Packers of fresh produce stack crates and cartons by hand, and the work wears out backs and staff. They need a floor-standing palletizing robot arm with its own gripper, for a fenced cell, working two shifts.

Packs are often open-topped. They arrive on narrow belts that leave their long edges free underneath, and some belts slope by up to 15 degrees in any direction. On the pallet they stand with air gaps, so that the produce cools. The pallet (1,200 x 800 mm) lies with its long side towards the robot, its near edge 700 mm from the robot's turning axis. Belts and pallets may stand anywhere around it. Cell builders fit other tools too, and want signals and air at the elbow. Cardboard dust and splashes are normal. The control cabinet is supplied separately.

| Need | Target or limit |
|---|---|
| Load on the tool flange | 50 kg, gripper included |
| Packs | to 15 kg; 350 to 400 mm wide, 400 to 600 long, to 140 high |
| Room beside a pack; drop on release | 50 mm; 50 mm |
| Reach, turning axis to wrist | 2.1 m |
| Top of full pallet load | 1.6 m above the floor |
| Swing | full circle |
| Quarter turn, full load and reach | 1.5 s |
| Footing on the floor | within 900 x 900 mm |
| Mass, complete | at most 1,200 kg |
| Tool face | ISO 9409-1-100-6-M8 |
| Services at the elbow | 20 signal lines, two air lines at 6 bar |
| Supply | three-phase 380 V, 5.5 kW mean |
| Protection | IP54 |
| Safety | ISO 10218-1: the swing has a hard stop good for full load, speed and reach; every axis holds when power fails |
| Cost to make | under 25,000 euros without cabinet |
| Volume | 300 a year |

## Design

### What a full pallet asks of the arm
The farthest pack centre is 1,325 mm out and 400 mm sideways, 1.38 m from the turning axis J1. The gripper's tips hang 833 mm below the wrist centre, so clearing a 1.6 m load puts the wrist at 2.43 m.

I choose an upper arm of 870 mm and a forearm of 1,030 mm that runs 200 mm above the elbow axis. From shoulder to wrist that stretches to 870 + 1,049 = 1,919 mm. The shoulder lies 200 mm ahead of J1, which gives 2,119 mm of reach.

With the base straight on the floor the shoulder is 592 mm up, and at full stack height the wrist gets at most 200 + √(1,919² − 1,841²) = 742 mm out. A pedestal of 516 mm raises that to 1,588 mm, or 1,585 once the wrist's bend is held to its limit of 120 degrees.

### Six axes in series
A four-axis arm with parallel links keeps its tool level with fewer motors, but can't follow a belt that slopes in any direction. Six axes can.

Two wrist motors out at the wrist would move 7.6 kg outward by 0.94 m, some 70 N m more on the shoulder, and their cables would have to follow the twisting forearm. All three wrist motors therefore sit above the elbow joint. J4 turns the forearm through gears. J5 is driven by a 30 mm tube inside the forearm, and J6 by a 12 mm rod inside that tube. The price is four shafts, six bevel gears and wrist axes that turn one another, which the controller must correct.

### Torque, axis by axis
Each output is motor torque x ratio x 0.8, capped at the reducer's rating. Link masses are estimates.

- **J1** swings about 1,040 kg m² at full reach, motor included. A quarter turn in 1.5 s at 85 deg/s needs 3.4 rad/s², or 3.5 kN m. The drive peaks at 4.9 and is rated at 1.96 kN m. Its motor could reach 119 deg/s, but the hard stop sets the lower speed.
- **J2** holds (135 x 0.43 + 112 x 0.9 + 36 x 1.5 + 69 x 1.92) x 9.81 = 3.4 kN m with the arm level (3.7 with the tool level too), against 4.31 rated. With J1's ratio it would reach 119 deg/s too, and raising the 3.4 at that speed would take 7 kW. A ratio of 192.75 slows J2 to 93 deg/s and 5.5 kW.
- **J3** holds (69 x 1.05 + 36 x 0.6) x 9.81 = 0.92 kN m (1.2 with the tool level), against 1.7.
- **J4 and J5** meet their worst case with the tool held level: 50 kg at 0.58 m from the wrist is 284 N m, and the fork with its drive adds about 13, against 305 and 307.
- **J6** turns about 2 kg m² of gripper and pack with 150 N m.

The cost aim settles the motors. J1 and J2 share one 4.4 kW type, and the wrist uses three of one 1 kW type. All have spring-set brakes to hold their axes without power. Bought cycloidal reducers bring their own main bearings, which saves most of the bearing seats in the castings.

### Iron for the joints, aluminium for the forearm
At 300 a year, sand casting pays for the base, turret, upper arm, elbow, wrist body and fork. Ductile iron gives stiff, tapped seats, and cores leave room for gears and grease. The upper arm is a hollow shell with 14 mm walls. A welded box would need two heavy hub rings joined in and straightened. Machined faces get 3 mm of stock and drawn walls 1.5 degrees of draft.

The forearm is cast in A356, because iron would weigh 2.7 times as much out there. With the tool held level its root sees roughly 800 N m on 117,000 mm³, about 7 MPa, so the shafts and flange screws set its size.

The pedestal has no curves worth a pattern. Plasma- and laser-cut S235 welds into a 440 mm square column with eight ribs on an 800 mm floor plate, which serves the cost aim. It is stress relieved before its top is faced to 28 mm.

### Stopping a swing of more than a circle
A fixed post under the turret would take its own width out of the circle. Instead, a dog on the turret pushes a sliding pin 48 mm either way, which allows 186 degrees each way; the controller stops at 185. The pin then meets a soft steel cup. The cup should crumple at about 58 kN over 39 mm: 2.26 kJ. It is used once and replaced.

At the motor's full 119 deg/s the moving arm would carry an estimated 2.25 kJ. A drive that still pushes at its peak, 0.23 m from the axis, adds 4.9 / 0.23 x 0.039 = 0.83 kJ, and the cup would fall 0.8 kJ short. A stronger cup would need a heavier dog, pin and guide, so I lower the speed instead. At 85 deg/s the arm carries 0.5 x 1,040 x 1.48² = 1.14 kJ, and 1.14 + 0.83 = 1.97 kJ leaves the cup 0.29 in hand. The J1 drive holds its motor to 2,140 rpm and trips at 2,200. It must also hold the torque to 4.9 kN m: the motor's own peak would give 70 x 151 x 0.8 = 8.5 kN m, whose push of 1.4 kJ would overload the cup even at 85 deg/s.

### Holding an open crate
Suction has nothing to hold on an open crate, so four stainless fingers hook under the long edges. A cylinder would open to its end stop and push the neighbours. A 400 W servo with two racks on one pinion stops where it is told. The inner faces travel from 316 to 535 mm apart, and the hooks pass a pack of up to 458 mm.

Each hook reaches 38 mm inward and the finger is 6.35 mm thick, so release needs 45 mm beside the pack. A bar above the pack limits its hop.

At 15 kg and 2 g the sloping hooks push each jaw out with 147 x tan 42° = 132 N. The drive holds 20 / 0.03 / 2 = 333 N. At 300 N a finger, the section below the gusset bends with 300 x 198 / 514 = 116 MPa, well under 304's yield.

Frame, beams and plates are pocketed 6061, since every kilogram of gripper comes off the pack. The gripper weighs about 33 kg.

### Cables, air and grease
One 30 mm bundle rises on J1's axis through a steel tube and a plastic riser. It twists 185 degrees each way over about 0.5 m, which avoids a slip ring. It then loops in conduit past shoulder and elbow to a junction box with 24 signal lines and two air lines. No cable runs along the forearm: the cell builder dresses the tool's own cables on tapped pads.

Lip seals, O-rings and gaskets keep dust out and grease in. A battery board keeps the encoders' turn counts.

### Building and servicing it
The base goes on the pedestal, then the J1 reducer with its plate, the turret, the J2 drive and the upper arm. The elbow is hung on with its reducer. Forearm and wrist are built on the bench and pushed into the elbow whole. Harness, covers, grease and gripper follow. The gripper comes off as a unit by six M6 screws, reached through holes in its lower plates. Grease plugs and the stop's cups are reached from outside.

### Check against the brief
- Flange load: met, 50 kg with its centre within 0.58 m of the wrist, while the tool hangs within 15 degrees of plumb: 297 x sin 15° = 77 N m of J4's 305. Held level, 297 is too close on estimates; masses and gear losses must be settled first. Packs: met, 33 + 15 = 48 kg; 159 mm of height under the bar.
- Side room and drop: met, 45 mm each.
- Reach: met, 2,119 mm. Stack: met, 1,585 mm available against 1,384.
- Swing: met, 370 degrees.
- Sloping belts: J5's 120 degrees each way cover the 15; whether packs slide lengthways on the hooks has to be tested.
- Two shifts: not shown; the life of reducers, bearings and twisting harness must be worked out from a duty cycle.
- Quarter turn: to be tested; the torque suffices on estimated inertia.
- Footing: met, 800 mm square. The connector box overhangs it at the back, above the floor.
- Mass: met, about 1,000 kg.
- Tool face: met, six M8 on a 100 mm circle round a 63 mm pilot. Services: met, 24 lines and two hoses.
- Supply: 380 V met; mean power to be tested, since J2 alone can draw 5.5 / 0.8 = 6.9 kW for moments.
- IP54: missed at the gripper's two Mini-Fit plugs, which need sealed types instead. The rest is to be tested; it relies on gaskets at covers and on welded corners.
- Hard stop: to be tested; the cup's 2.26 kJ cover the 1.97 of arm and drive at J1's full 85 deg/s, but its force is only calculated. At 58 kN the dog's root sees 58,000 x 24 / 1,725 = 807 MPa, above the usual 750 MPa yield of 42CrMo4, so it needs a thicker root or a stronger steel. Holding without power: to be tested; every motor has a brake, but J2's must hold 3,700 / 192.75 = 19 N m.
- Cost: not costed; quotes for 300 a year are needed before release. Shared motors, the welded pedestal and flat laser-cut covers serve it.

Weak spots still open: J3 to J6 are limited by the controller alone; J3 needs a stop or a safety-rated limit. The J1 stop counts on the drive's speed and torque limits, as its cup can't take the motor's full speed or its full push, so the cabinet must make both limits safety functions. The gripper has no supply until the cell builder fits its cables, and these will cut the free turning of J4 and J6; the buyer has yet to say whether that will do. The floor of the base's connector box is a heavy place that may hold a shrinkage void, so first castings should be cut open there.

design.py (build123d, millimetres) builds the pieces and their assembly, and ends with product, the parts list, where each made piece names the folder of its shop programs. Its other words: bodies: what moves as one, the first standing still; joins: how the copies of a body hold; joints: a tree, each at 0 in the pose drawn; stops: copies that meet at the end of a range; couples: gears, screws, belts and cables; followers: pushed along until they touch; order: each copy with the way it comes from, and how far; show: about six seconds of the product at work; stands: false if it is held, hung or bolted down; mounted: what a wall, door or bench holds; pushed: stays until it is moved on; yearly: how many are made in a year; spec: the ratings, loads, sizes and flows of such a product; drives: what moves each axis; tools: tool points with their payload; unit: two parts of one bought reducer or screw; harnesses: wires and cables with their ends, holds and runs, cut to length. Part 1 of 5:

FILE: design.py
"""Six-axis palletizing robot, 50 kg and 2.1 m, on a welded pedestal, with a servo gripper of four fingers."""

import math
from collections import namedtuple
from functools import cache

from build123d import *


# ---------------------------------------------------------------- Axes
FLOOR_T, COLUMN_H, TOP_T = 19.05, 469, 28  # the top plate is faced from 31.75 after welding
PEDESTAL_H = FLOOR_T + COLUMN_H + TOP_T
SHOULDER = (-200, 592)  # J2 from the middle of the base's underside: y, z
ARM_L = 870  # J2 to J3
ELBOW_RISE = 200  # J3 to the forearm's line
FOREARM_L = 1030  # J3 to the wrist centre
WRIST_L = 195  # wrist centre to the tool face
ARM_LEAN, FOREARM_DIP, TOOL_TURN = 31, 6, -7

BASE = Pos(0, 0, PEDESTAL_H)
ARM = BASE * Pos(0, *SHOULDER) * Rot(-ARM_LEAN, 0, 0)  # z runs up the arm
ELBOW = ARM * Pos(0, 0, ARM_L) * Rot(ARM_LEAN + FOREARM_DIP, 0, 0)  # the forearm points to -y
FORE = ELBOW * Pos(0, 0, ELBOW_RISE) * Rot(90, 0, 0)  # z runs out along J4
WRIST = FORE * Pos(0, 0, FOREARM_L)
HAND = Pos(WRIST.position)  # J6 points to -z
TOOL = HAND * Pos(0, 0, -WRIST_L) * Rot(0, 0, TOOL_TURN)
TO_X, FROM_X, FLIP = Plane.YZ.location, Plane.YZ.location * Rot(0, 180, 0), Rot(180, 0, 0)
J2, J3, J5 = BASE * Pos(0, *SHOULDER) * TO_X, ELBOW * TO_X, HAND * TO_X

# ---------------------------------------------------------------- Shop standards
DRAFT = 1.5  # of sand castings
STOCK = 3  # on their machined faces
LEAD = 0.5  # lead-in chamfer of turned edges and bores
RING_LEAD, RING_SLOPE = 3, 20  # of bores that an O-ring enters: depth, degrees
PLAY = 0.05  # a side, off the spigot of a pilot
TIGHT, CUP_TIGHT = 0.005, 0.015  # a side, in the seat of a ball bearing (K7) and of a needle cup (N6)
CORD, GLAND_W, GLAND_H = 1.5, 2.1, 1.2  # face O-rings and their seats
PITCH = {3: 0.5, 4: 0.7, 5: 0.8, 6: 1, 8: 1.25, 10: 1.5, 12: 1.75, 16: 2}  # ISO 261
CLEAR = {3: 3.4, 4: 4.5, 5: 5.5, 6: 6.6, 8: 9, 10: 11, 12: 13.5, 16: 17.5}  # ISO 273
HEAD = {3: (5.5, 2.5), 4: (7, 3), 5: (8.5, 4), 6: (10, 5), 8: (13, 6), 10: (16, 8), 12: (18, 10), 16: (24, 14)}  # ISO 4762: head, key
KEY = {12: (4, 2.5, 1.8), 14: (5, 3, 2.3), 16: (5, 3, 2.3), 19: (6, 3.5, 2.8), 20: (6, 3.5, 2.8), 24: (8, 4, 3.3), 30: (8, 4, 3.3), 35: (10, 5, 3.3),
       55: (16, 6, 4.3)}  # DIN 6885: width, depth in the shaft, depth in the hub
CLIP = {12: (1, 11.5), 15: (1, 14.3), 30: (1.5, 28.6), 55: (2, 52)}  # DIN 471: thickness, groove
PRESS, SLIP = -0.02, 0.03  # on a dowel's two holes
SLOT_RUN = 1  # a dowel's slot is so much longer than wide
SHIM_T = 0.5  # behind each bevel gear, picked at assembly to set its backlash
GASKET_T, GASKET_GAP, FOAM_T, FOAM_GAP = 1, 0.8, 3, 2  # rubber and foam gaskets, free and squeezed
BACKLASH = 0.05  # of a module, off each wheel's teeth
WAYS = {"+X": (1, 0, 0), "-X": (-1, 0, 0), "+Y": (0, 1, 0), "-Y": (0, -1, 0), "+Z": (0, 0, 1), "-Z": (0, 0, -1)}
ON, UNDER = (Align.CENTER, Align.CENTER, Align.MIN), (Align.CENTER, Align.CENTER, Align.MAX)


# ---------------------------------------------------------------- Patterns, sketches and hole features
def polar(radius, angle, centre=(0, 0)):
    return (centre[0] + radius * math.cos(math.radians(angle)), centre[1] + radius * math.sin(math.radians(angle)))


def circle_of(radius, count, start=0, centre=(0, 0)):
    return [polar(radius, start + 360 * k / count, centre) for k in range(count)]


def groups_of(radius, middles, count, step):
    return [polar(radius, middle + step * (k - (count - 1) / 2)) for middle in middles for k in range(count)]


def grid(us, vs, centre=(0, 0)):
    return [(centre[0] + u, centre[1] + v) for u in us for v in vs]


def shifted(spots, centre):
    return [(centre[0] + u, centre[1] + v, *radius) for u, v, *radius in spots]


def both(*sizes):
    return sorted(sign * size for size in sizes for sign in (-1, 1))


def outline(corners):
    """A face bounded, anticlockwise, by corners (u, v) and by arcs (centre u, centre v, radius; negative if hollow) with their tangents."""
    if len(corners) == 1:
        return Pos(*corners[0][:2]) * Face(Wire.make_circle(corners[0][2]))
    rounds = [(Vector(*c[:2]), c[2] if len(c) > 2 else 0) for c in corners]
    pairs = list(zip(rounds, rounds[1:] + rounds[:1]))
    normals = [(b - a).normalized().rotate(Axis.Z, -math.degrees(math.acos((r - s) / (b - a).length))) for (a, r), (b, s) in pairs]
    edges = []
    for k, ((a, r), (b, s)) in enumerate(pairs):
        before, after = normals[k - 1], normals[k]
        if r:
            edges.append(Edge.make_tangent_arc(a + before * r, before.rotate(Axis.Z, 90), a + after * r))
        edges.append(Edge.make_line(a + after * r, b + after * s))
    return Face(Wire(edges))


def oblong(u0, u1, v0, v1, r=0):
    return [(u0 + r, v0 + r, r), (u1 - r, v0 + r, r), (u1 - r, v1 - r, r), (u0 + r, v1 - r, r)]


def octagon(half, cut):
    return [(half, cut - half), (half, half - cut), (half - cut, half), (cut - half, half), (-half, half - cut), (-half, cut - half), (cut - half, -half), (half - cut, -half)]


def drafted(plane, corners, ahead, behind=0, edge=0):
    """An outline drawn both ways from a parting plane with the foundry's draft, its far edges rounded."""
    halves = []
    for length, side in ((ahead, 1), (behind, -1)):
        if length:
            half = Solid.extrude(outline(corners), (0, 0, length))
            half = half.draft([f for f in half.faces() if abs(f.normal_at().Z) < 0.5], Plane.XY, DRAFT)
            if edge:
                half = half.fillet(edge, half.faces().sort_by(Axis.Z)[-1].edges())
            halves.append(half if side > 0 else half.mirror(Plane.XY))
    return plane.location * (halves[0].fuse(halves[1]) if len(halves) > 1 else halves[0])


def prism(plane, corners, start, end):
    return plane.location * Pos(0, 0, start) * Solid.extrude(outline(corners), (0, 0, end - start))


def facing(way, level, corners, depth=30):
    """What a cutter takes off above a flat seat."""
    plane, sign = {"X": Plane.YZ, "Y": Plane.XZ, "Z": Plane.XY}[way[1]], -1 if way[1] == "Y" else 1
    return prism(plane, corners, *sorted((sign * level, sign * (level + depth * (1 if way[0] == "+" else -1)))))


def steps(bore, rim):
    """The half section of a turned piece from its bore's and its rim's steps, each (radius, from z, to z), rising."""
    points = [p for r, a, b in rim for p in ((r, a), (r, b))] + [p for r, a, b in reversed(bore) for p in ((r, b), (r, a))]
    return [p for k, p in enumerate(points) if p != points[k - 1]]


def chamfered(profile, size=LEAD):
    """A half section with its outer square corners broken."""
    points = []
    for k, corner in enumerate(profile):
        here = Vector(*corner)
        into, onward = here - Vector(*profile[k - 1]), Vector(*profile[(k + 1) % len(profile)]) - here
        if corner[0] and into.normalized().cross(onward.normalized()).Z > 0.99 and min(into.length, onward.length) > 2.1 * size:
            points += [tuple(here - into.normalized() * size)[:2], tuple(here + onward.normalized() * size)[:2]]
        else:
            points.append(corner)
    return points


def section(profile, size=LEAD):
    return Plane.XZ * outline(chamfered(profile, size) if size else profile)


Holes = namedtuple("Holes", "kind d way level spots depth pitch ring", defaults=[0, False])  # way: out of the face, which lies at level; spots: the other two coordinates


def drilled(d, way, level, spots, depth):
    return Holes("drill", d, way, level, spots, depth)


def clearance(thread, way, level, spots, depth):
    return Holes("drill", CLEAR[thread], way, level, spots, depth)


def tapped(thread, way, level, spots, depth, through=False, pitch=0):
    return Holes("tap through" if through else "tap", thread, way, level, spots, depth, pitch or PITCH[thread])


def sunk(d, way, level, spots, floor):
    return Holes("sink", d, way, level, spots, abs(level - floor))


def reamed(d, way, level, spots, depth):
    return Holes("ream", d, way, level, spots, depth)


def hole_and_slot(dowel, way, level, spots, depth):
    """The slip fits of two dowels: a reamed hole, and a slot that points at it and takes up the error of their distance. The slot is drilled first."""
    d, (first, second) = dowel + SLIP, (Vector(spot) for spot in spots)
    ends = [tuple(second + (second - first).normalized() * run)[:2] for run in both(SLOT_RUN / 2)]
    return [reamed(d, way, level, spots[:1], depth), drilled(dowel - 0.2, way, level, spots[1:], depth + 2), Holes("slot", d, way, level, ends, depth + 1)]


def bored(d, way, level, floor, centre=(0, 0), ring=False):
    """A seat or pilot bore, with a lead-in: a long one where an O-ring enters."""
    return Holes("bore", d, way, level, [centre], abs(level - floor), ring=ring)


def zero_mark(way, level, spot):
    """One of two marks that line up across a joint at its zero."""
    return Holes("mark", 3, way, level, [spot], 1)


def recess(d, way, level, floor, centre=(0, 0)):
    return Holes("recess", d, way, level, [centre], abs(level - floor))


def gland(bore, way, level, centre=(0, 0)):
    """The seat of an O-ring round a pilot or passage: the flange squeezes it by 20%."""
    return Holes("recess", bore + 2 * GLAND_W, way, level, [centre], GLAND_H)


def mouths(way, level, spots):
    k = "XYZ".index(way[1])
    return [Plane((*spot[:k], level, *spot[k:]), z_dir=WAYS[way]).location for spot in spots]


def cutters(features):
    """What a list of hole features takes out. A blind thread has three pitches of tap drill below it, and a reamed hole a run-out."""
    solids = []
    for hole in features:
        r, deep = hole.d / 2, hole.depth
        if hole.kind == "slot":
            solids.append(facing(hole.way, hole.level, [(*end, r) for end in hole.spots], -deep))
            continue
        profile = [(0, -deep), (r, -deep), (r, 0), (0, 0)]
        if hole.kind == "tap":
            core, end = r - hole.pitch / 2, deep + 3 * hole.pitch
            profile = [(0, -end), (core, -end), (core, -deep), *profile[1:]]
        elif hole.kind == "bore":
            profile[2:3] = [(r, -RING_LEAD), (r + RING_LEAD * math.tan(math.radians(RING_SLOPE)), 0)] if hole.ring else [(r, -LEAD), (r + LEAD, 0)]
        elif hole.kind == "ream":
            profile[:2] = [(0, -deep - 2), (r - 0.1, -deep - 2), (r - 0.1, -deep - 1), (r, -deep - 1)]
        elif hole.kind == "mark":
            profile[0] = (0, -deep - 0.6 * r)
        elif hole.kind == "countersink":
            profile = [(0, -r), (r, 0), (0, 0)]
        tool = Solid.revolve(section(profile, 0), 360, Axis.Z)
        solids += [place * tool for place in mouths(hole.way, hole.level, hole.spots)]
    return solids


def cut_holes(features):
    for feature in features:
        add(cutters([feature]), mode=Mode.SUBTRACT)


# ---------------------------------------------------------------- Servo motors: flange, pilot, bolt circle, screw, shaft, its length, body length
Motor = namedtuple("Motor", "flange pilot circle screw shaft shaft_l length plate")
LARGE = Motor(176, 114.3, 200, 12, 35, 65, 270, 18)
MEDIUM = Motor(130, 110, 145, 8, 24, 45, 230, 12)
SMALL = Motor(80, 70, 90, 6, 19, 40, 155, 8)
TINY = Motor(60, 50, 70, 4, 14, 30, 125, 7)
PILOT_H = 3


def motor_bolts(motor, centre=(0, 0)):
    return circle_of(motor.circle / 2, 4, 45, centre)


def motor_seat(motor, way, level, centre, depth=PILOT_H + 1, sealed=True):
    inward = -1 if way[0] == "+" else 1
    return [*[gland(motor.pilot, way, level, centre)] * sealed, bored(motor.pilot, way, level + inward * GLAND_H * sealed, level + inward * depth, centre),
            tapped(motor.screw, way, level, motor_bolts(motor, centre), min(2 * motor.screw - 1, 20))]


# ---------------------------------------------------------------- Pedestal
FLOOR_W, FLOOR_CORNER, TOP_W, TOP_CORNER = 800, 4, 570, 52
COLUMN_W, COLUMN_T = 440, 9.53
RIB_T, RIB_AT, RIB_TOP, RIB_FOOT, RIB_KNEE = 12.7, 122, 56, 160, 270
RIB = [(0, 0), (RIB_FOOT, 0), (RIB_FOOT, RIB_T), (RIB_TOP, RIB_KNEE), (RIB_TOP, COLUMN_H), (0, COLUMN_H)]
ANCHOR_D, ANCHORS = 22, grid([0, *both(210, 370)], both(365))
VENT_D = 120
BASE_BOLTS = grid(both(190), both(240)) + grid(both(240), both(190))
BASE_DOWELS = [(-210, -165), (210, 165)]
TOP_HOLES = [tapped(16, "+Z", TOP_T, BASE_BOLTS + circle_of(263, 4), TOP_T, through=True), reamed(12 + PRESS, "+Z", TOP_T, BASE_DOWELS, TOP_T)]


def make_floor_plate():
    with BuildPart() as plate:
        with BuildSketch():
            RectangleRounded(FLOOR_W, FLOOR_W, FLOOR_CORNER)
        extrude(amount=FLOOR_T)
        with Locations(*ANCHORS):
            Hole(ANCHOR_D / 2)
    return plate.part


def make_column_wall():
    with BuildPart() as wall:
        Box(COLUMN_W - COLUMN_T, COLUMN_H, COLUMN_T, align=Align.MIN)
    return wall.part


def make_rib():
    with BuildPart() as rib:
        with BuildSketch():
            Polygon(*RIB, align=None)
        extrude(amount=RIB_T)
    return rib.part


def make_top_plate():
    with BuildPart() as plate:
        with BuildSketch():
            Polygon(*octagon(TOP_W / 2, TOP_CORNER))
            Circle(VENT_D / 2, mode=Mode.SUBTRACT)
        extrude(amount=TOP_T)
        cut_holes(TOP_HOLES)
    return plate.part


# ---------------------------------------------------------------- Base
BASE_PARTING, BASE_H, BASE_R, BASE_FOOT_R = 8, 234, 210, 236
SOLE_HALF, SOLE_TOP, FOOT_TOP, FOOT_SEAT = 246, 24, 31, 29
FOOT = [(190, 95), (265, 125), (265, 218), (218, 265), (125, 265), (95, 190)]
BOX_HALF, BOX_END, BOX_TOP, BOX_WALL, BOX_FLOOR = 135, 458, 205, 14, 28
BASE_PILOT_R = 175
BASE_ROOM = [(0, -10), (218, -10), (218, SOLE_TOP), (180, 186, 20), (BASE_PILOT_R - STOCK, 208), (BASE_PILOT_R - STOCK, 250), (0, 250)]
TUNNEL = oblong(-114, 114, BOX_FLOOR, BOX_TOP - BOX_WALL - 4, 30)
BATTERY_AT, BATTERY_COVER_SCREWS = (-22, 355), grid(both(88), both(45))
BATTERY_WAY = shifted(oblong(-60, 60, -62, -18, 14), BATTERY_AT)
EYES = grid(both(228), both(228))
J1_PLATE_BOLTS, J1_SCALLOPS = (circle_of(radius, 12, 15) for radius in (197, 201))
PANEL_SCREWS = grid(both(122), (50, 160)) + grid(both(60), (18, 196))
HOLDER_PITCH, HOLDER_H = 82, 36
BASE_HOLDER_Y = 250
BOARD_AT, BOARD_POSTS = (BATTERY_AT[0], BATTERY_AT[1] + 24), grid(both(60), both(27))
EARTH_AT = (432, 34)
PE_SCREWS, PE_SEAT = grid((-46, -20), [-40], BATTERY_AT), BOX_FLOOR - 1.5  # bare seats for the protective earth, reached through the battery way
STOP_Y, STOP_SEAT, STOP_SCREWS, STOP_DOWELS, STOP_DOWEL_DEPTH = 234, BOX_TOP - STOCK, grid(both(27, 81), [33]), grid(both(112), [33]), 14
STOP_FLAT = ("+Z", STOP_SEAT, oblong(*both(BOX_HALF + 55), STOP_Y - 19.5, STOP_Y + 45))  # milled and left bare: the stop pin slides on it in grease
BOTTOM_R, BOTTOM_SEAT, BOTTOM_SCREWS = 235, BASE_PARTING + STOCK, circle_of(227, 12, 15)
BASE_TOP_HOLES = [bored(2 * BASE_PILOT_R, "+Z", BASE_H, 204), tapped(12, "+Z", BASE_H, J1_PLATE_BOLTS, 22)]
FOOT_HOLES = [
    sunk(28, "+Z", FOOT_TOP, BASE_BOLTS, FOOT_SEAT),
    clearance(16, "+Z", FOOT_SEAT, BASE_BOLTS, FOOT_SEAT),
    sunk(32, "+Z", FOOT_TOP, EYES, FOOT_SEAT),
    tapped(12, "+Z", FOOT_SEAT, EYES, FOOT_SEAT, through=True),
    reamed(12 + SLIP, "+Z", FOOT_TOP, BASE_DOWELS, FOOT_TOP),
]
BOX_TOP_HOLES = [
    tapped(10, "+Z", STOP_SEAT, shifted(STOP_SCREWS, (0, STOP_Y)), BOX_WALL + 2, through=True),
    reamed(12 + PRESS, "+Z", STOP_SEAT, shifted(STOP_DOWELS, (0, STOP_Y)), STOP_DOWEL_DEPTH),
    tapped(5, "+Z", BOX_TOP, shifted(BATTERY_COVER_SCREWS, BATTERY_AT), 10),
    tapped(3, "+Z", BOX_TOP, shifted(BOARD_POSTS, BOARD_AT), 8),
    sunk(20, "+Z", BOX_FLOOR, PE_SCREWS, PE_SEAT),
]
BOX_HOLES = [
    tapped(6, "+Y", BOX_END, PANEL_SCREWS, 14),
    tapped(6, "+Z", PE_SEAT, PE_SCREWS, 11),
    tapped(6, "-Z", BASE_PARTING, grid(both(HOLDER_PITCH / 2), [BASE_HOLDER_Y]), BOX_FLOOR - BASE_PARTING, through=True),
]
EARTH_HOLES = [sunk(20, "+X", BOX_HALF, [EARTH_AT], BOX_HALF - 1.5), tapped(6, "+X", BOX_HALF - 1.5, [EARTH_AT], 11)]
BOTTOM_HOLES = [recess(2 * BOTTOM_R + 2, "-Z", 0, BOTTOM_SEAT), tapped(5, "-Z", BOTTOM_SEAT, BOTTOM_SCREWS, 10)]
BASE_HOLES = BASE_TOP_HOLES + FOOT_HOLES + BOX_TOP_HOLES + BOX_HOLES + EARTH_HOLES + BOTTOM_HOLES


@cache
def base_skin():
    parting = Plane.XY.offset(BASE_PARTING)
    with BuildPart() as skin:
        revolve(section([(0, BASE_PARTING), (SOLE_HALF - 2, BASE_PARTING), (SOLE_HALF - 2, SOLE_TOP - 1), (BASE_FOOT_R + 18, SOLE_TOP + 18, -20),
                         (BASE_R, BASE_H), (BASE_R - 0.4, BASE_H + STOCK), (0, BASE_H + STOCK)], 0), Axis.Z)
        add(drafted(parting, oblong(-BOX_HALF, BOX_HALF, 100, BOX_END + 10, 6), BOX_TOP - BASE_PARTING))
        split(bisect_by=Plane.XZ.offset(-BOX_END - STOCK))
        add(drafted(parting, octagon(SOLE_HALF, 60), SOLE_TOP - BASE_PARTING))
        with PolarLocations(0, 4):
            add(drafted(parting, FOOT, FOOT_TOP - BASE_PARTING, BASE_PARTING + STOCK, edge=2))
    return skin.part


@cache
def base_room():
    with BuildPart() as room:
        revolve(section(BASE_ROOM, 0), Axis.Z)
        add(prism(Plane.XZ, TUNNEL, -BOX_END - 20, -100))
        add(prism(Plane.XY, BATTERY_WAY, BOX_TOP - 40, BOX_TOP + 10))
    return room.part


def make_base():
    with BuildPart() as base:
        add(base_skin())
        add(base_room(), mode=Mode.SUBTRACT)
        add(prism(Plane.XY, oblong(-300, 300, -300, BOX_END), 0, BASE_H), mode=Mode.INTERSECT)  # feet, top and rear face are milled
        add(facing(*STOP_FLAT), mode=Mode.SUBTRACT)
        cut_holes(BASE_HOLES)
    return base.part


# The dished plate that carries the J1 reducer
J1_PLATE_LOW, J1_FLOOR, J1_PLATE_TOP, J1_PLATE_SEAT = 212, 236, 285, 270
J1_CARRIER_R, J1_CASE_R, J1_FLANGE_R, J1_FLANGE = 120, 142, 173.5, (262, 298)
TUBE_R, TUBE_BORE_R = 35, 30
J1_CARRIER_BOLTS = circle_of(95, 12)
J1_INLET = (46, 0)  # fresh grease comes in under the reducer, by a hose from the connector plate
ZERO_FLAT, J1_ZERO_SCREWS = BASE_R - 1, grid(both(7), [BASE_H + 9])
J1_PLATE = steps([(TUBE_R, J1_PLATE_LOW, J1_FLOOR), (J1_CARRIER_R, J1_FLOOR, 241), (J1_CASE_R + 4, 241, 258), (J1_FLANGE_R + 3.5, 258, J1_PLATE_TOP)],
                 [(BASE_PILOT_R - PLAY, J1_PLATE_LOW, BASE_H), (BASE_R, BASE_H, J1_PLATE_TOP)])
J1_PLATE_HOLES = [
    gland(110, "+Z", J1_FLOOR),
    *[recess(36, "+Z", J1_PLATE_TOP, J1_PLATE_SEAT, spot) for spot in J1_SCALLOPS],
    clearance(12, "+Z", J1_PLATE_SEAT, J1_PLATE_BOLTS, J1_PLATE_SEAT - BASE_H),
    clearance(12, "+Z", J1_FLOOR, J1_CARRIER_BOLTS, J1_FLOOR - J1_PLATE_LOW),
    tapped(10, "-Z", J1_PLATE_LOW, [J1_INLET], J1_FLOOR - GLAND_H - J1_PLATE_LOW, through=True, pitch=1),
    tapped(4, "+X", ZERO_FLAT, J1_ZERO_SCREWS, 8),
]


def make_j1_plate():
    with BuildPart() as plate:
        revolve(section(J1_PLATE), Axis.Z)
        split(bisect_by=Plane.YZ.offset(ZERO_FLAT), keep=Keep.BOTTOM)
        cut_holes(J1_PLATE_HOLES)
    return plate.part


# ---------------------------------------------------------------- Turret
TURRET_LOW, TURRET_R, ROOF, CEILING = 291, 208, 374, 359
DRUM_R, DRUM_FACE, DRUM_BACK, J2_MOTOR_FACE = 170, 72, -34, -40
J1_SEAT = 348  # under the heads of the turret's screws
J1_MOTOR_AT, J1_MOTOR_FACE = polar(160, 160), 398
J1_PAD_EDGE = -56
J1_CASE_BOLTS = groups_of(158, (-25, 30), 4, 11) + groups_of(158, (91,), 4, 9) + groups_of(158, (217,), 3, 9)
J2_CASE_R, J2_FLANGE_R, J2_FLANGE, J2_BACK = 140, 161, (30, 56), -10
J2_CASE_BOLTS = circle_of(151, 16, 11.25)
SKIRT = [(0, TURRET_LOW - 9), (TURRET_R, TURRET_LOW - 9), (TURRET_R - 12, 312, 12), (128, 322, 52), (0, ROOF + 7)]
UPRIGHT = [(-55, TURRET_LOW - 12), (-5, 478, -50), (*SHOULDER, DRUM_R + 2), (-362, 354, -110), (-252, TURRET_LOW - 12)]
FLARE = [(-140, TURRET_LOW - 20), (-96, TURRET_LOW - 20), (-36, 335, -60), (DRUM_BACK - 60, 470, 60), (DRUM_BACK, 800), (-140, 800)]
BUTTRESS = [(-70, 310), (172, 310), (78, 385, 96), (-70, 580)]
BUTTRESS_X, WINDOW = (50, DRUM_FACE - 4), oblong(-52, 55, ROOF + 4, 450, 14)
PINION_ROOM = [(0, 328), (46, 336, 8), (64, 374, 8), (52, 382), (52, J1_MOTOR_FACE + 20), (0, J1_MOTOR_FACE + 20)]
NECK_POCKET = [(-220, 338, 16), (-174, 338, 16), (-144, 362, -14), (-90, 392, 16), (-88, 430, 16), (*SHOULDER, -178), (-226, 396, 16)]
LUG, LUG_TOP = oblong(165, 256, TURRET_LOW - 6, 338, 6), 332
LOOP_HOLDER_AT = (140, 215)
CABLE_ARM_SCREWS, CABLE_ARM_SEAT = [polar(154, angle, SHOULDER) for angle in (16, 38)], -HOLDER_H  # two bosses, which put the clamp on J1
BRACKET_FOOT, BRACKET_PITCH = 46, 40
DOG_AT, DOG_R, DOG_SEAT = (0, -231), 13, TURRET_LOW + 2
DOG_SCREWS, DOG_SPIGOT_R, DOG_SPIGOT_L = grid(both(30), [0]), 12, 14  # the spigot takes the blow, the screws its moment
SEAL_SEAT_D, ROOF_BORE_D = 90, 83
J2_ZERO_FACE, J2_ZERO_AT, ZERO_THREADS = SHOULDER[0] - DRUM_R - 4, (59, 597), grid([0], both(8))
CLIP_FACE, CLIP_AT = -240, (90, 384)
J1_PLUGS, J2_PLUGS = [(106, 40)], [polar(120, angle, SHOULDER) for angle in (0, 90)]  # J1's grease outlet, and J2's inlet and outlet
TURRET_HOLES = [
    recess(2 * J1_FLANGE_R + 3, "-Z", TURRET_LOW, J1_FLANGE[1]),
    bored(2 * J1_CASE_R, "-Z", J1_FLANGE[1], 330, ring=True),
    bored(2 * DOG_SPIGOT_R, "-Z", DOG_SEAT, DOG_SEAT + DOG_SPIGOT_L + 1, DOG_AT),
    tapped(10, "-Z", DOG_SEAT, shifted(DOG_SCREWS, DOG_AT), 22),
    bored(SEAL_SEAT_D, "-Z", CEILING, ROOF),
    recess(ROOF_BORE_D, "-Z", ROOF, ROOF + 8),
    *motor_seat(LARGE, "+Z", J1_MOTOR_FACE, J1_MOTOR_AT),
    sunk(22, "+Z", ROOF, J1_CASE_BOLTS, J1_SEAT),
    clearance(12, "-Z", J1_FLANGE[1], J1_CASE_BOLTS, J1_SEAT - J1_FLANGE[1]),
    tapped(6, "+Z", LUG_TOP, grid([-BRACKET_FOOT], both(BRACKET_PITCH / 2), LOOP_HOLDER_AT), 12),
    sunk(18, "+Z", ROOF + 4, J1_PLUGS, ROOF - 2),
    tapped(10, "+Z", ROOF - 2, J1_PLUGS, ROOF - 2 - CEILING, through=True, pitch=1),
    recess(2 * J2_FLANGE_R + 3, "+X", DRUM_FACE, J2_FLANGE[0], SHOULDER),
    bored(2 * J2_CASE_R, "+X", J2_FLANGE[0], J2_BACK, SHOULDER, ring=True),
    tapped(10, "+X", J2_FLANGE[0], [(u + SHOULDER[0], v + SHOULDER[1]) for u, v in J2_CASE_BOLTS], 22),
    bored(72, "+X", J2_BACK, J2_BACK - 8, SHOULDER),
    *motor_seat(LARGE, "-X", J2_MOTOR_FACE, SHOULDER, sealed=False),  # dry, behind the lip seal
    tapped(6, "-X", CLIP_FACE, [CLIP_AT], 12),
    sunk(18, "-X", DRUM_BACK, J2_PLUGS, DRUM_BACK + 2),
    tapped(10, "-X", DRUM_BACK + 2, J2_PLUGS, J2_BACK - DRUM_BACK - 2, through=True, pitch=1),
    sunk(32, "-X", CABLE_ARM_SEAT - STOCK, CABLE_ARM_SCREWS, CABLE_ARM_SEAT),
    tapped(8, "-X", CABLE_ARM_SEAT, CABLE_ARM_SCREWS, 16),
    tapped(4, "-Y", J2_ZERO_FACE, shifted(ZERO_THREADS, J2_ZERO_AT), 6),
    zero_mark("+X", BASE_R, (0, TURRET_LOW + 6)),
]


@cache
def turret_skin():
    pad, motor_y = LARGE.flange / 2 + 6, J1_MOTOR_AT[1]
    with BuildPart() as skin:
        add(drafted(Plane.YZ, UPRIGHT, DRUM_FACE, 110, edge=3))
        add(prism(Plane.XZ, FLARE, 0, 400), mode=Mode.SUBTRACT)
        add(drafted(Plane.YZ, oblong(SHOULDER[0] - pad, SHOULDER[0] + pad, SHOULDER[1] - pad, SHOULDER[1] + pad, 20), 0, STOCK - J2_MOTOR_FACE))
        add(drafted(Plane.YZ, oblong(-215, -160, 386, 421, 6), DRUM_FACE + 20, edge=2))  # the upper arm's stop boss
        add(drafted(Plane.YZ.offset(50), oblong(J2_ZERO_FACE, -300, J2_ZERO_AT[1] - 15, J2_ZERO_AT[1] + 15, 3), 18))  # J2 zero boss
        add([drafted(Plane.YZ, [(*spot, 14)], 0, STOCK - CABLE_ARM_SEAT) for spot in CABLE_ARM_SCREWS])
        revolve(section(SKIRT, 0), Axis.Z)
        add(drafted(Plane.YZ.offset(BASE_R - 24), oblong(-14, 14, TURRET_LOW - 6, TURRET_LOW + 22, 3), 24))  # J1 zero boss
        add(drafted(Plane.YZ, LUG, LOOP_HOLDER_AT[0] - 20, edge=2))
        rib = Plane.YZ.offset(BUTTRESS_X[0])
        add(drafted(rib, BUTTRESS, BUTTRESS_X[1] - BUTTRESS_X[0], edge=4) - drafted(rib.offset(30), WINDOW, 0, 40))
        stand = drafted(Plane.YZ.offset(J1_PAD_EDGE), [(motor_y - 40, 335, 22), (motor_y + 40, 335, 22), (motor_y + pad - 8, 374, 12), (motor_y + pad + 4, J1_MOTOR_FACE + 8),
                                                       (motor_y - pad - 4, J1_MOTOR_FACE + 8), (motor_y - pad + 8, 374, 12)], 0, J1_PAD_EDGE - CLIP_FACE)
        add(stand - prism(Plane.XZ, [(-260, 300), (-205, 300), (-260, 400)], -200, 100))  # J1 motor stand
        split(bisect_by=Plane.XY.offset(TURRET_LOW))
    return skin.part


@cache
def turret_rooms():
    """The J1 gear chamber, the J2 reducer's bore and the neck's pocket, as cored."""
    with BuildPart() as gears:
        revolve(section(steps([(0, TURRET_LOW - 5, ROOF + 20)], [(J1_CASE_R - STOCK, TURRET_LOW - 5, CEILING), (40, CEILING, ROOF + 20)]), 3), Axis.Z)
        add(Pos(*J1_MOTOR_AT) * Solid.revolve(section(PINION_ROOM, 0), 360, Axis.Z))
    with BuildPart() as drum:
        revolve(section(steps([(0, -60, 90)], [(32, -60, J2_BACK + STOCK), (J2_CASE_R - STOCK, J2_BACK + STOCK, J2_FLANGE[0] + STOCK),
                                               (J2_FLANGE_R - 2, J2_FLANGE[0] + STOCK, 90)]), 3), Axis.Z)
    return gears.part, Pos(0, *SHOULDER) * TO_X * drum.part, drafted(Plane.YZ.offset(-150), NECK_POCKET, 200, edge=6)


TURRET_FLATS = [("+Z", J1_MOTOR_FACE, oblong(-280, J1_PAD_EDGE + 1, -84, 240, 40)), ("+Z", LUG_TOP, oblong(80, 140, 180, 270, 10)),
                ("-X", J2_MOTOR_FACE, oblong(-300, -100, 492, 692)), ("-Z", DOG_SEAT, shifted(oblong(-45, 45, -34, 21, 10), DOG_AT))]


def make_turret():
    with BuildPart() as turret:
        add(turret_skin())
        add(turret_rooms(), mode=Mode.SUBTRACT)
        add([facing(*flat) for flat in TURRET_FLATS], mode=Mode.SUBTRACT)
        cut_holes(TURRET_HOLES)
    return turret.part


# ---------------------------------------------------------------- Upper arm
ARM_OUTSIDE, ARM_WALL, ARM_FULLNESS = 282, 14, 3
ARM_ROWS = [(0, 160, 40, 100), (25, 158, 41, 101), (60, 150, 45, 108), (130, 133, 62, 128), (200, 117, 84, 152), (300, 100, 112, 182), (400, 90, 130, 200), (520, 85, 138, 206),
            (640, 87, 136, 203), (720, 94, 124, 186), (790, 108, 98, 152), (840, 116, 83, 132), (ARM_L, 118, 80, 128)]  # along, half width, inner side, widest line
HUB2_FACE, HUB2_SEAT, HUB2_FLOOR, J2_OUTPUT_R = 80, 125, 150, 125
HUB3_FACE, HUB3_SEAT, HUB3_FLOOR, J3_OUTPUT_R, J3_CASE_R = 107, 155, 172, 88, 100
LOWER_MOUTH = [(164, -200), (330, -200), (330, 145), (350, -62, 178)]  # the scoops that open both hubs: x, along
UPPER_MOUTH = [(330, 725), (330, 1020), (190, 1020), (370, 920, 178)]
ARM_PADS, ARM_PAD_FACE, ARM_PAD_HALF = (180, 715), 290, 54
J2_ARM_BOLTS, J2_ARM_BIG_BOLTS = groups_of(98, (30, 150, 270), 6, 12), groups_of(72, (30, 150, 270), 2, 23)
J3_ARM_BOLTS = groups_of(74, (90, 210, 330), 4, 20)
SPOT = 2  # depth of spot faces
LOWER_HOLDER, UPPER_HOLDER = 44, 843
AT_J3 = (0, ARM_L)
HUB2_RECESS, NOTCH_R, NOTCH_AT = 94, 60, polar(212, 130)
HUB_DOWEL, HUB_BLANK = polar(60, 175), polar(50, 190)  # beside the dowel, a spare thread is shut by a screw
ARM_ZERO_FACE = -169
J3_ZERO_PIN, J3_ZERO_BOSS, ZERO_BOSS_R = polar(146, 213), (113, 135), 11  # a gauge pin passes through arm and elbow when the forearm stands square
ARM_HOLES = [
    recess(2 * J2_CASE_R + 6, "-X", HUB2_FACE, HUB2_RECESS),
    recess(2 * NOTCH_R, "-X", HUB2_FACE, HUB2_RECESS, NOTCH_AT),  # the notch whose end meets the turret's stop boss
    bored(2 * J2_OUTPUT_R, "-X", HUB2_RECESS, HUB2_SEAT),
    gland(70, "-X", HUB2_SEAT),
    clearance(10, "-X", HUB2_SEAT, J2_ARM_BOLTS, HUB2_FLOOR - HUB2_SEAT),
    clearance(12, "-X", HUB2_SEAT, J2_ARM_BIG_BOLTS, HUB2_FLOOR - HUB2_SEAT),
    recess(2 * J3_CASE_R + 6, "-X", HUB3_FACE, 131, AT_J3),
    bored(2 * J3_OUTPUT_R, "-X", 131, HUB3_SEAT, AT_J3),
    gland(70, "-X", HUB3_SEAT, AT_J3),
    clearance(10, "-X", HUB3_SEAT, [(u, v + ARM_L) for u, v in J3_ARM_BOLTS], HUB3_FLOOR - HUB3_SEAT),
    sunk(18, "+X", HUB2_FLOOR, J2_ARM_BOLTS, HUB2_FLOOR - SPOT),
    sunk(22, "+X", HUB2_FLOOR, J2_ARM_BIG_BOLTS, HUB2_FLOOR - SPOT),
    sunk(18, "+X", HUB3_FLOOR, [(u, v + ARM_L) for u, v in J3_ARM_BOLTS], HUB3_FLOOR - SPOT),
    tapped(6, "+X", HUB2_FLOOR, grid(both(BRACKET_PITCH / 2), [LOWER_HOLDER + BRACKET_FOOT]), 12),
    tapped(6, "+X", HUB3_FLOOR, grid(both(BRACKET_PITCH / 2), [UPPER_HOLDER + BRACKET_FOOT]), 9),  # blind over the J3 grease room
    tapped(8, "+X", ARM_PAD_FACE, grid(both(38), ARM_PADS), 12),
    tapped(6, "+X", HUB2_FLOOR, [HUB_BLANK], 12),
    tapped(4, "-Y", ARM_ZERO_FACE, shifted(ZERO_THREADS, (100, 0)), 8),
    reamed(10 + SLIP, "-X", HUB2_SEAT, [HUB_DOWEL], HUB2_FLOOR - HUB2_SEAT),
    reamed(10 + SLIP, "-X", HUB3_SEAT, [(HUB_DOWEL[0], HUB_DOWEL[1] + ARM_L)], HUB3_FLOOR - HUB3_SEAT),
    reamed(6, "-X", J3_ZERO_BOSS[0] - 1, [(J3_ZERO_PIN[0], J3_ZERO_PIN[1] + ARM_L)], 24),
]


def arm_section(along, half, inner, widest, wall):
    """One side of the arm's cross-section, from its outer crown round to its inner one."""
    points = []
    for height, angles in ((ARM_OUTSIDE - wall - widest, range(90, 0, -15)), (inner + wall - widest, range(0, 91, 15))):
        for angle in angles:
            across, up = polar(1, angle)
            swell = (abs(across) ** ARM_FULLNESS + up ** ARM_FULLNESS) ** (-1 / ARM_FULLNESS)
            points.append((widest + height * up * swell, (half - wall) * across * swell, along))
    crowns = [(0, points[1][1], 0), (0, -points[-2][1], 0)]
    return Edge.make_spline(points, crowns, parameters=list(range(len(points))), scale=False)


@cache
def arm_body(wall=0):
    """The shank lofted through its rows, closed by half a turn of the end sections about J2 and J3."""
    sides = [arm_section(*row, wall) for row in ARM_ROWS]
    flank = Shell.make_loft([Wire([side]) for side in sides]).face()
    ends = [Face.revolve(sides[0], 180, Axis((0, 0, 0), (-1, 0, 0))), Face.revolve(sides[-1], 180, Axis((0, 0, ARM_L), (1, 0, 0)))]
    return Solid(Shell([flank, flank.mirror(Plane.XZ), *ends])).fix()


@cache
def arm_room():
    with BuildPart() as room:
        add(arm_body(ARM_WALL))
        with Locations(TO_X):
            Cylinder(158, HUB2_FLOOR, align=ON, mode=Mode.SUBTRACT)
            Box(400, 600, HUB2_FACE + ARM_WALL, align=ON, mode=Mode.SUBTRACT)  # a full wall behind the inner face, and behind the notch
            with Locations(NOTCH_AT):
                Cylinder(NOTCH_R + ARM_WALL, HUB2_RECESS + ARM_WALL, align=ON, mode=Mode.SUBTRACT)
            with Locations(AT_J3):
                Cylinder(117, HUB3_FLOOR, align=ON, mode=Mode.SUBTRACT)
    return room.part


@cache
def arm_skin():
    with BuildPart() as skin:
        add(arm_body())
        for scoop in (LOWER_MOUTH, UPPER_MOUTH, oblong(0, HUB2_FACE, -200, 400), oblong(0, HUB3_FACE, 600, 1020)):
            add(prism(Plane.XZ, scoop, -200, 200), mode=Mode.SUBTRACT)
        for along in ARM_PADS:
            add(prism(Plane.YZ, oblong(-ARM_PAD_HALF, ARM_PAD_HALF, along - 13, along + 13, 11), 240, ARM_PAD_FACE))
        add(drafted(Plane.XZ.offset(150), oblong(HUB2_FACE + 2, 110, -18, 18, 3), -150 - ARM_ZERO_FACE))  # J2 zero boss
        pin = ARM_L + J3_ZERO_PIN[1]
        add(drafted(Plane.XZ.offset(70), oblong(*J3_ZERO_BOSS, pin - ZERO_BOSS_R, pin + ZERO_BOSS_R, 4), ZERO_BOSS_R - J3_ZERO_PIN[0] - 70))  # J3 zero boss
    return skin.part


def make_upper_arm():
    with BuildPart() as arm:
        add(arm_skin())
        add(arm_room(), mode=Mode.SUBTRACT)
        cut_holes(ARM_HOLES)
    return arm.part


# ---------------------------------------------------------------- Elbow housing
CASE_HALF, CASE_FRONT, CASE_BACK, CASE_TOP = 128, 270, 190, 336  # front and back: forward of J3
ELBOW_R, ELBOW_FACE, ELBOW_PARTING, GUSSET_BACK = 135, 102, 96, 89
J3_MOTOR_AT, J3_MOTOR_FACE = (60, 80), 14
J3_FLANGE_R, J3_FLANGE, J3_BACK, J3_CHAMBER = 123, (72, 90), 60, 38  # the chamber's cored wall stays 4 behind the drill points of the motor's holes
J3_CASE_BOLTS = groups_of(112, [233], 15, 22)
J4_PILOT_R, J4_CASE_BOLTS, J4_PULLERS = 95, circle_of(110, 8, 22.5), circle_of(110, 2, -11)
ON_J4, CASE_THREADS = (0, ELBOW_RISE), [(u, v + ELBOW_RISE) for u, v in J4_CASE_BOLTS]
J4_MOTOR_AT, J5_MOTOR_AT = polar(84, 180), polar(93, 118)
WRIST_MOTORS_AT = [(u, v + ELBOW_RISE) for u, v in (J4_MOTOR_AT, J5_MOTOR_AT)]
CASE_WALL, CASE_ROOM = 18, oblong(-106, 106, -84, 106, 30)
ELBOW_POCKET = [(-220, 73, 16), (-154, 4, 12), (0, 0, -ELBOW_R - 3), (-106, 114, 12), (-166, 114, 12), (-200, 114, -20)]
DECK, DECK_SCREWS = 346, grid(both(55), (-250, -210))
J4_PLUGS, J3_PLUGS = grid([-230], (150, 258)), [(-40, -50), (-66, 30)]  # grease in and out
ELBOW_SIDE = [(0, 0, ELBOW_R + 2), (112, 132, 20), (-170, CASE_TOP - 30, 30), (-CASE_FRONT + 4, CASE_TOP - 10, 10), (-CASE_FRONT + 54, 76, 60)]
ELBOW_HOLES = [
    recess(2 * J3_FLANGE_R + 3, "+X", ELBOW_FACE, J3_FLANGE[0]),
    bored(2 * J3_CASE_R, "+X", J3_FLANGE[0], J3_BACK, ring=True),
    reamed(6, "+X", ELBOW_FACE, [J3_ZERO_PIN], 12),
    tapped(8, "+X", J3_FLANGE[0], J3_CASE_BOLTS, 14),
    *motor_seat(MEDIUM, "-X", J3_MOTOR_FACE, J3_MOTOR_AT),
    tapped(10, "-X", J3_MOTOR_FACE, J3_PLUGS, J3_CHAMBER - J3_MOTOR_FACE, through=True, pitch=1),
    sunk(18, "-X", J3_MOTOR_FACE - STOCK, J3_PLUGS, J3_MOTOR_FACE),
    sunk(18, "-X", -CASE_HALF, J4_PLUGS, 6 - CASE_HALF),
    tapped(10, "-X", 6 - CASE_HALF, J4_PLUGS, 16, through=True, pitch=1),
    bored(2 * J4_PILOT_R, "-Y", -CASE_FRONT, 11 - CASE_FRONT, ON_J4, ring=True),
    tapped(6, "-Y", -CASE_FRONT, grid([-94], (86, 104)), 10),
    tapped(8, "-Y", -CASE_FRONT, CASE_THREADS, 12),
    *[feature for centre in WRIST_MOTORS_AT for feature in motor_seat(SMALL, "+Y", -CASE_BACK, centre, CASE_WALL)],
    drilled(SMALL.pilot, "+Y", -CASE_BACK, [ON_J4], CASE_WALL),
    tapped(SMALL.screw, "+Y", -CASE_BACK, motor_bolts(SMALL, ON_J4), 11),
    tapped(6, "+Z", DECK, DECK_SCREWS, 10),
    gland(SMALL.pilot, "+Y", -CASE_BACK, ON_J4),
    recess(112, "+Y", 10 - CASE_BACK, -CASE_BACK, ON_J4),
]
ELBOW_FLATS = [("-Y", -CASE_FRONT, oblong(-140, 140, 0, 360)), ("+Z", DECK, oblong(-140, 140, -280, -180)), ("-X", J3_MOTOR_FACE, oblong(-18, 180, 2, 236, 40)),
               ("+Y", -CASE_BACK, oblong(-215, -1, 140, 390, 40))]


@cache
def elbow_skin():
    parting, rear = Plane.YZ.offset(ELBOW_PARTING), STOCK + 6 - CASE_BACK
    with BuildPart() as skin:
        add(drafted(parting, ELBOW_SIDE, CASE_HALF - ELBOW_PARTING + 5, CASE_HALF + ELBOW_PARTING + 5))
        front = [(J3_MOTOR_FACE - STOCK, -150), (ELBOW_FACE, -150), (ELBOW_FACE, -20), (CASE_HALF - 30, 55, 30), (CASE_HALF - 34, CASE_TOP - 35.5, 34), (-CASE_HALF + 34, CASE_TOP - 41, 34),
                 (-CASE_HALF + 30, 68, 30), (J3_MOTOR_FACE - STOCK, -122)]
        add(prism(Plane.XZ, front, -200, 300), mode=Mode.INTERSECT)
        add(prism(Plane.XY, [(ELBOW_FACE, -140), (CASE_HALF + 2, -205), (150, -205), (150, 200), (ELBOW_FACE, 200)], -200, 400), mode=Mode.SUBTRACT)  # the upper arm's way
        add(drafted(Plane.YZ.offset(-140), oblong(rear - 6, 200, 146, 400, 10), GUSSET_BACK + 140), mode=Mode.SUBTRACT)  # the wrist motors' bay
        add(drafted(Plane.YZ.offset(-140), [(-30, -132), (200, -132), (200, 170), (rear - 5, 170), (rear - 19, 114, -14), (-226, 76, 20)], J3_MOTOR_FACE - STOCK + 140), mode=Mode.SUBTRACT)  # the J3 motor's
        add(drafted(Plane.YZ.offset(J3_MOTOR_FACE - STOCK), ELBOW_POCKET, 70, edge=5), mode=Mode.SUBTRACT)
        add(drafted(parting, [(*J3_ZERO_PIN, ZERO_BOSS_R)], ELBOW_FACE - ELBOW_PARTING, 14))  # J3 zero boss
        for along in (-250, -210):
            add(drafted(parting, oblong(along - 14, along + 14, CASE_TOP - 25, DECK + 5.8, 6), 0, ELBOW_PARTING + 70))
    return skin.part


@cache
def elbow_rooms():
    """The J3 gear chamber and the wrist gears' chamber, as cored."""
    with BuildPart() as drum:
        revolve(section(steps([(0, J3_CHAMBER, 120)], [(86, J3_CHAMBER, J3_BACK + STOCK), (J3_CASE_R - STOCK, J3_BACK + STOCK, J3_FLANGE[0] + STOCK),
                                                       (J3_FLANGE_R - 2, J3_FLANGE[0] + STOCK, 120)]), 3), Axis.Z)
        with Locations((*J3_MOTOR_AT, 0)):
            Cylinder(31, J3_BACK + STOCK, align=ON)
    with BuildPart() as case:
        with Locations((0, 0, CASE_BACK + CASE_WALL)):
            Cylinder(J4_PILOT_R - 9, 90, align=ON)
            add(prism(Plane.XY, CASE_ROOM, 0, 38))
            with Locations(J4_MOTOR_AT):
                Cylinder(25, 51, align=ON)
            with Locations(J5_MOTOR_AT):
                Cylinder(37, 30, align=ON)
    return TO_X * drum.part, Pos(0, 0, ELBOW_RISE) * Rot(90, 0, 0) * case.part


def make_elbow_housing():
    with BuildPart() as elbow:
        add(elbow_skin())
        add(elbow_rooms(), mode=Mode.SUBTRACT)
        for flat in ELBOW_FLATS:
            add(facing(*flat), mode=Mode.SUBTRACT)
        cut_holes(ELBOW_HOLES)
    return elbow.part


# ---------------------------------------------------------------- Forearm
FOREARM_ROOT, FOREARM_END = 358, 868  # forward of J3
ROOT_R, ROOT_T, END_R, END_T = 90, 14, 74, 12
ROOT_PILOT_R, END_PILOT_R = 60, 48
ROOT_BOLTS, END_BOLTS = circle_of(79, 8, 22.5), circle_of(65, 8, 22.5)  # the end screws pass the wrist's barrel
ROOT_DOWELS, END_DOWELS = circle_of(79, 2, 90), circle_of(65, 2, 90)

FOREARM_SKIN = [(0, FOREARM_ROOT - STOCK), (ROOT_R, FOREARM_ROOT - STOCK), (ROOT_R - 2, FOREARM_ROOT + ROOT_T - 1, 2), (72, FOREARM_ROOT + ROOT_T + 9.5, -8),
                (66, FOREARM_END - END_T - 34, -16), (END_R - 3, FOREARM_END - END_T, 3), (END_R, FOREARM_END + STOCK), (0, FOREARM_END + STOCK)]
FOREARM_ROOM = [(0, FOREARM_ROOT - 10), (53, FOREARM_ROOT - 10), (38, FOREARM_END - 45), (22, FOREARM_END - 20), (22, FOREARM_END + 10), (0, FOREARM_END + 10)]
SCREW_SEAT, ROOT_WASHER_T = (141, FOREARM_ROOT + ROOT_T, FOREARM_ROOT + ROOT_T + 4), 1.6
FOREARM_PADS, FOREARM_PAD_FACE = (520, 692), 68
FOREARM_HOLES = [
    bored(2 * ROOT_PILOT_R, "-Z", FOREARM_ROOT, FOREARM_ROOT + 5),
    clearance(8, "-Z", FOREARM_ROOT, ROOT_BOLTS, ROOT_T + 2),
    bored(2 * END_PILOT_R, "+Z", FOREARM_END, FOREARM_END - 17),
    tapped(8, "+Z", FOREARM_END, END_BOLTS, 28, through=True),
    reamed(8 + SLIP, "-Z", FOREARM_ROOT, ROOT_DOWELS, 8),
    reamed(8 + SLIP, "+Z", FOREARM_END, END_DOWELS, 10),
    tapped(6, "+Y", FOREARM_PAD_FACE, grid(both(22), FOREARM_PADS), 10),
]


@cache
def forearm_skin(stock=0):
    with BuildPart() as skin:
        revolve(section(FOREARM_SKIN, 0), Axis.Z)
        for along in FOREARM_PADS:
            add(drafted(Plane.XZ, oblong(-33, 33, along - 12, along + 12, 10), 0, FOREARM_PAD_FACE + stock))
    return skin.part


def make_forearm():
    with BuildPart() as forearm:
        add(forearm_skin())
        revolve(section(FOREARM_ROOM, 0), Axis.Z, mode=Mode.SUBTRACT)
        add(prism(Plane.XY, oblong(-100, 100, -100, 100), FOREARM_ROOT, FOREARM_END), mode=Mode.INTERSECT)
        revolve(section(annulus(SCREW_SEAT[0], 200, *SCREW_SEAT[1:]), 0), Axis.Z, mode=Mode.SUBTRACT)
        cut_holes(FOREARM_HOLES)
    return forearm.part


# ---------------------------------------------------------------- Wrist body and fork
WRIST_BACK = FOREARM_END - FOREARM_L
NECK_R, BARREL_R, BARREL_HALF, COLLAR_FRONT = 42, 51, 53, -137
NECK_BORE_R, NECK_SEAT_END, NECK_BOLTS = 36, -130, circle_of(43, 4)
SLEEVE_R, SLEEVE_FLANGE_R, SLEEVE_IN, SLEEVE_OUT = 22, 32.5, 37.5, 72
SLEEVE_BOLTS, J5_OUTPUT_BOLTS = circle_of(27.5, 4, 45), circle_of(43.5, 12, 15)
J5_PLUG, J5_PLUG_SEAT = [(26, 0)], BARREL_R - 2  # grease in below the barrel and out above it
WRIST_NECK = [(0, WRIST_BACK - STOCK), (END_R, WRIST_BACK - STOCK), (END_R - 2, COLLAR_FRONT - 2, 2), (NECK_R + 10, COLLAR_FRONT + 13, -10), (NECK_R, 0), (0, 0)]
WRIST_ROOM = [(0, WRIST_BACK - 10), (NECK_BORE_R - STOCK, WRIST_BACK - 10), (NECK_BORE_R - STOCK, NECK_SEAT_END - 8), (35, NECK_SEAT_END - 4), (35, -12), (0, -12)]
WRIST_HOLES = [
    sunk(14, "+Z", COLLAR_FRONT + 4, END_BOLTS, WRIST_BACK + 17),
    clearance(8, "-Z", WRIST_BACK, END_BOLTS, 30),
    reamed(8 + PRESS, "-Z", WRIST_BACK, END_DOWELS, 10),
    gland(2 * NECK_BORE_R, "-Z", WRIST_BACK),
    bored(2 * NECK_BORE_R, "-Z", WRIST_BACK + GLAND_H, NECK_SEAT_END),
    tapped(5, "-Z", WRIST_BACK, NECK_BOLTS, 12),
    *[hole for way, side in (("+Y", 1), ("-Y", -1))
      for hole in (sunk(18, way, side * BARREL_R, J5_PLUG, side * J5_PLUG_SEAT), tapped(10, way, side * J5_PLUG_SEAT, J5_PLUG, 14, through=True, pitch=1))],
    zero_mark("+Y", BARREL_R, (6 - BARREL_HALF, 0)),
    gland(72, "+X", BARREL_HALF),
    bored(72, "+X", BARREL_HALF - GLAND_H, 12),
    gland(2 * SLEEVE_R, "-X", -BARREL_HALF),
    bored(2 * SLEEVE_R, "-X", GLAND_H - BARREL_HALF, 12),
    tapped(6, "+X", BARREL_HALF, J5_OUTPUT_BOLTS, 12.5),
    tapped(4, "-X", -BARREL_HALF, SLEEVE_BOLTS, 13),
]


@cache
def wrist_skin():
    with BuildPart() as skin:
        revolve(section(WRIST_NECK, 0), Axis.Z)
        with Locations(TO_X):
            Cylinder(BARREL_R, 2 * (BARREL_HALF + STOCK))
    return skin.part


def make_wrist_body():
    with BuildPart() as body:
        add(wrist_skin())
        add(prism(Plane.YZ, oblong(-60, 60, -60, 60), BARREL_HALF, 70), mode=Mode.SUBTRACT)
        add(prism(Plane.YZ, oblong(-60, 60, -60, 60), -70, -BARREL_HALF), mode=Mode.SUBTRACT)
        split(bisect_by=Plane.XY.offset(WRIST_BACK))
        revolve(section(WRIST_ROOM, 0), Axis.Z, mode=Mode.SUBTRACT)
        cut_holes(WRIST_HOLES)
    return body.part


CHEEK_IN, DISC_FACE, DISC_R, GEAR_FACE, GEAR_FLOOR = BARREL_HALF + 2.5, 78, 86, -98, -74
FORK_LOW, FORK_FLANGE_TOP, FORK_FLANGE_R, J6_HOUSING_R, J6_HOUSING_TOP = -146, -134, 75, 59, -86
LAY_DROP = 90  # J5 to the lower cross shaft
J5_PILOT_R, J5_CASE_BOLTS, J5_JACKS = 65, circle_of(75.5, 16, 11.25), circle_of(75.5, 2, 22.5)
J6_PILOT_R, J6_CASE_BOLTS = 50, circle_of(69, 16, 11.25)
GEAR_CHEEK = [(-32, FORK_LOW + 4, 4), (32, FORK_LOW + 4, 4), (50, -118, 6), (50, 30, 6), (28, 52, 6), (-28, 52, 6), (-50, 30, 6), (-50, -118, 6)]
DISC_CHEEK = [(-46, FORK_FLANGE_TOP - 4), (46, FORK_FLANGE_TOP - 4), (112, -100, -62), (0, 0, DISC_R), (-112, -100, -62)]
GEAR_COVER_SCREWS = grid(both(41), (37, -LAY_DROP / 2, -LAY_DROP - 37))
GEAR_POCKET_R, AT_LAY = 48.5, (0, -LAY_DROP)
FORK_SEAT_D, FORK_SHOULDER_D = 85 - 2 * TIGHT, 80  # for a 6813
J6_PLUGS = [("-Y", -49, [(14, -102)]), ("+Y", 54, [(12, -114)])]  # grease comes out in front; it goes in behind
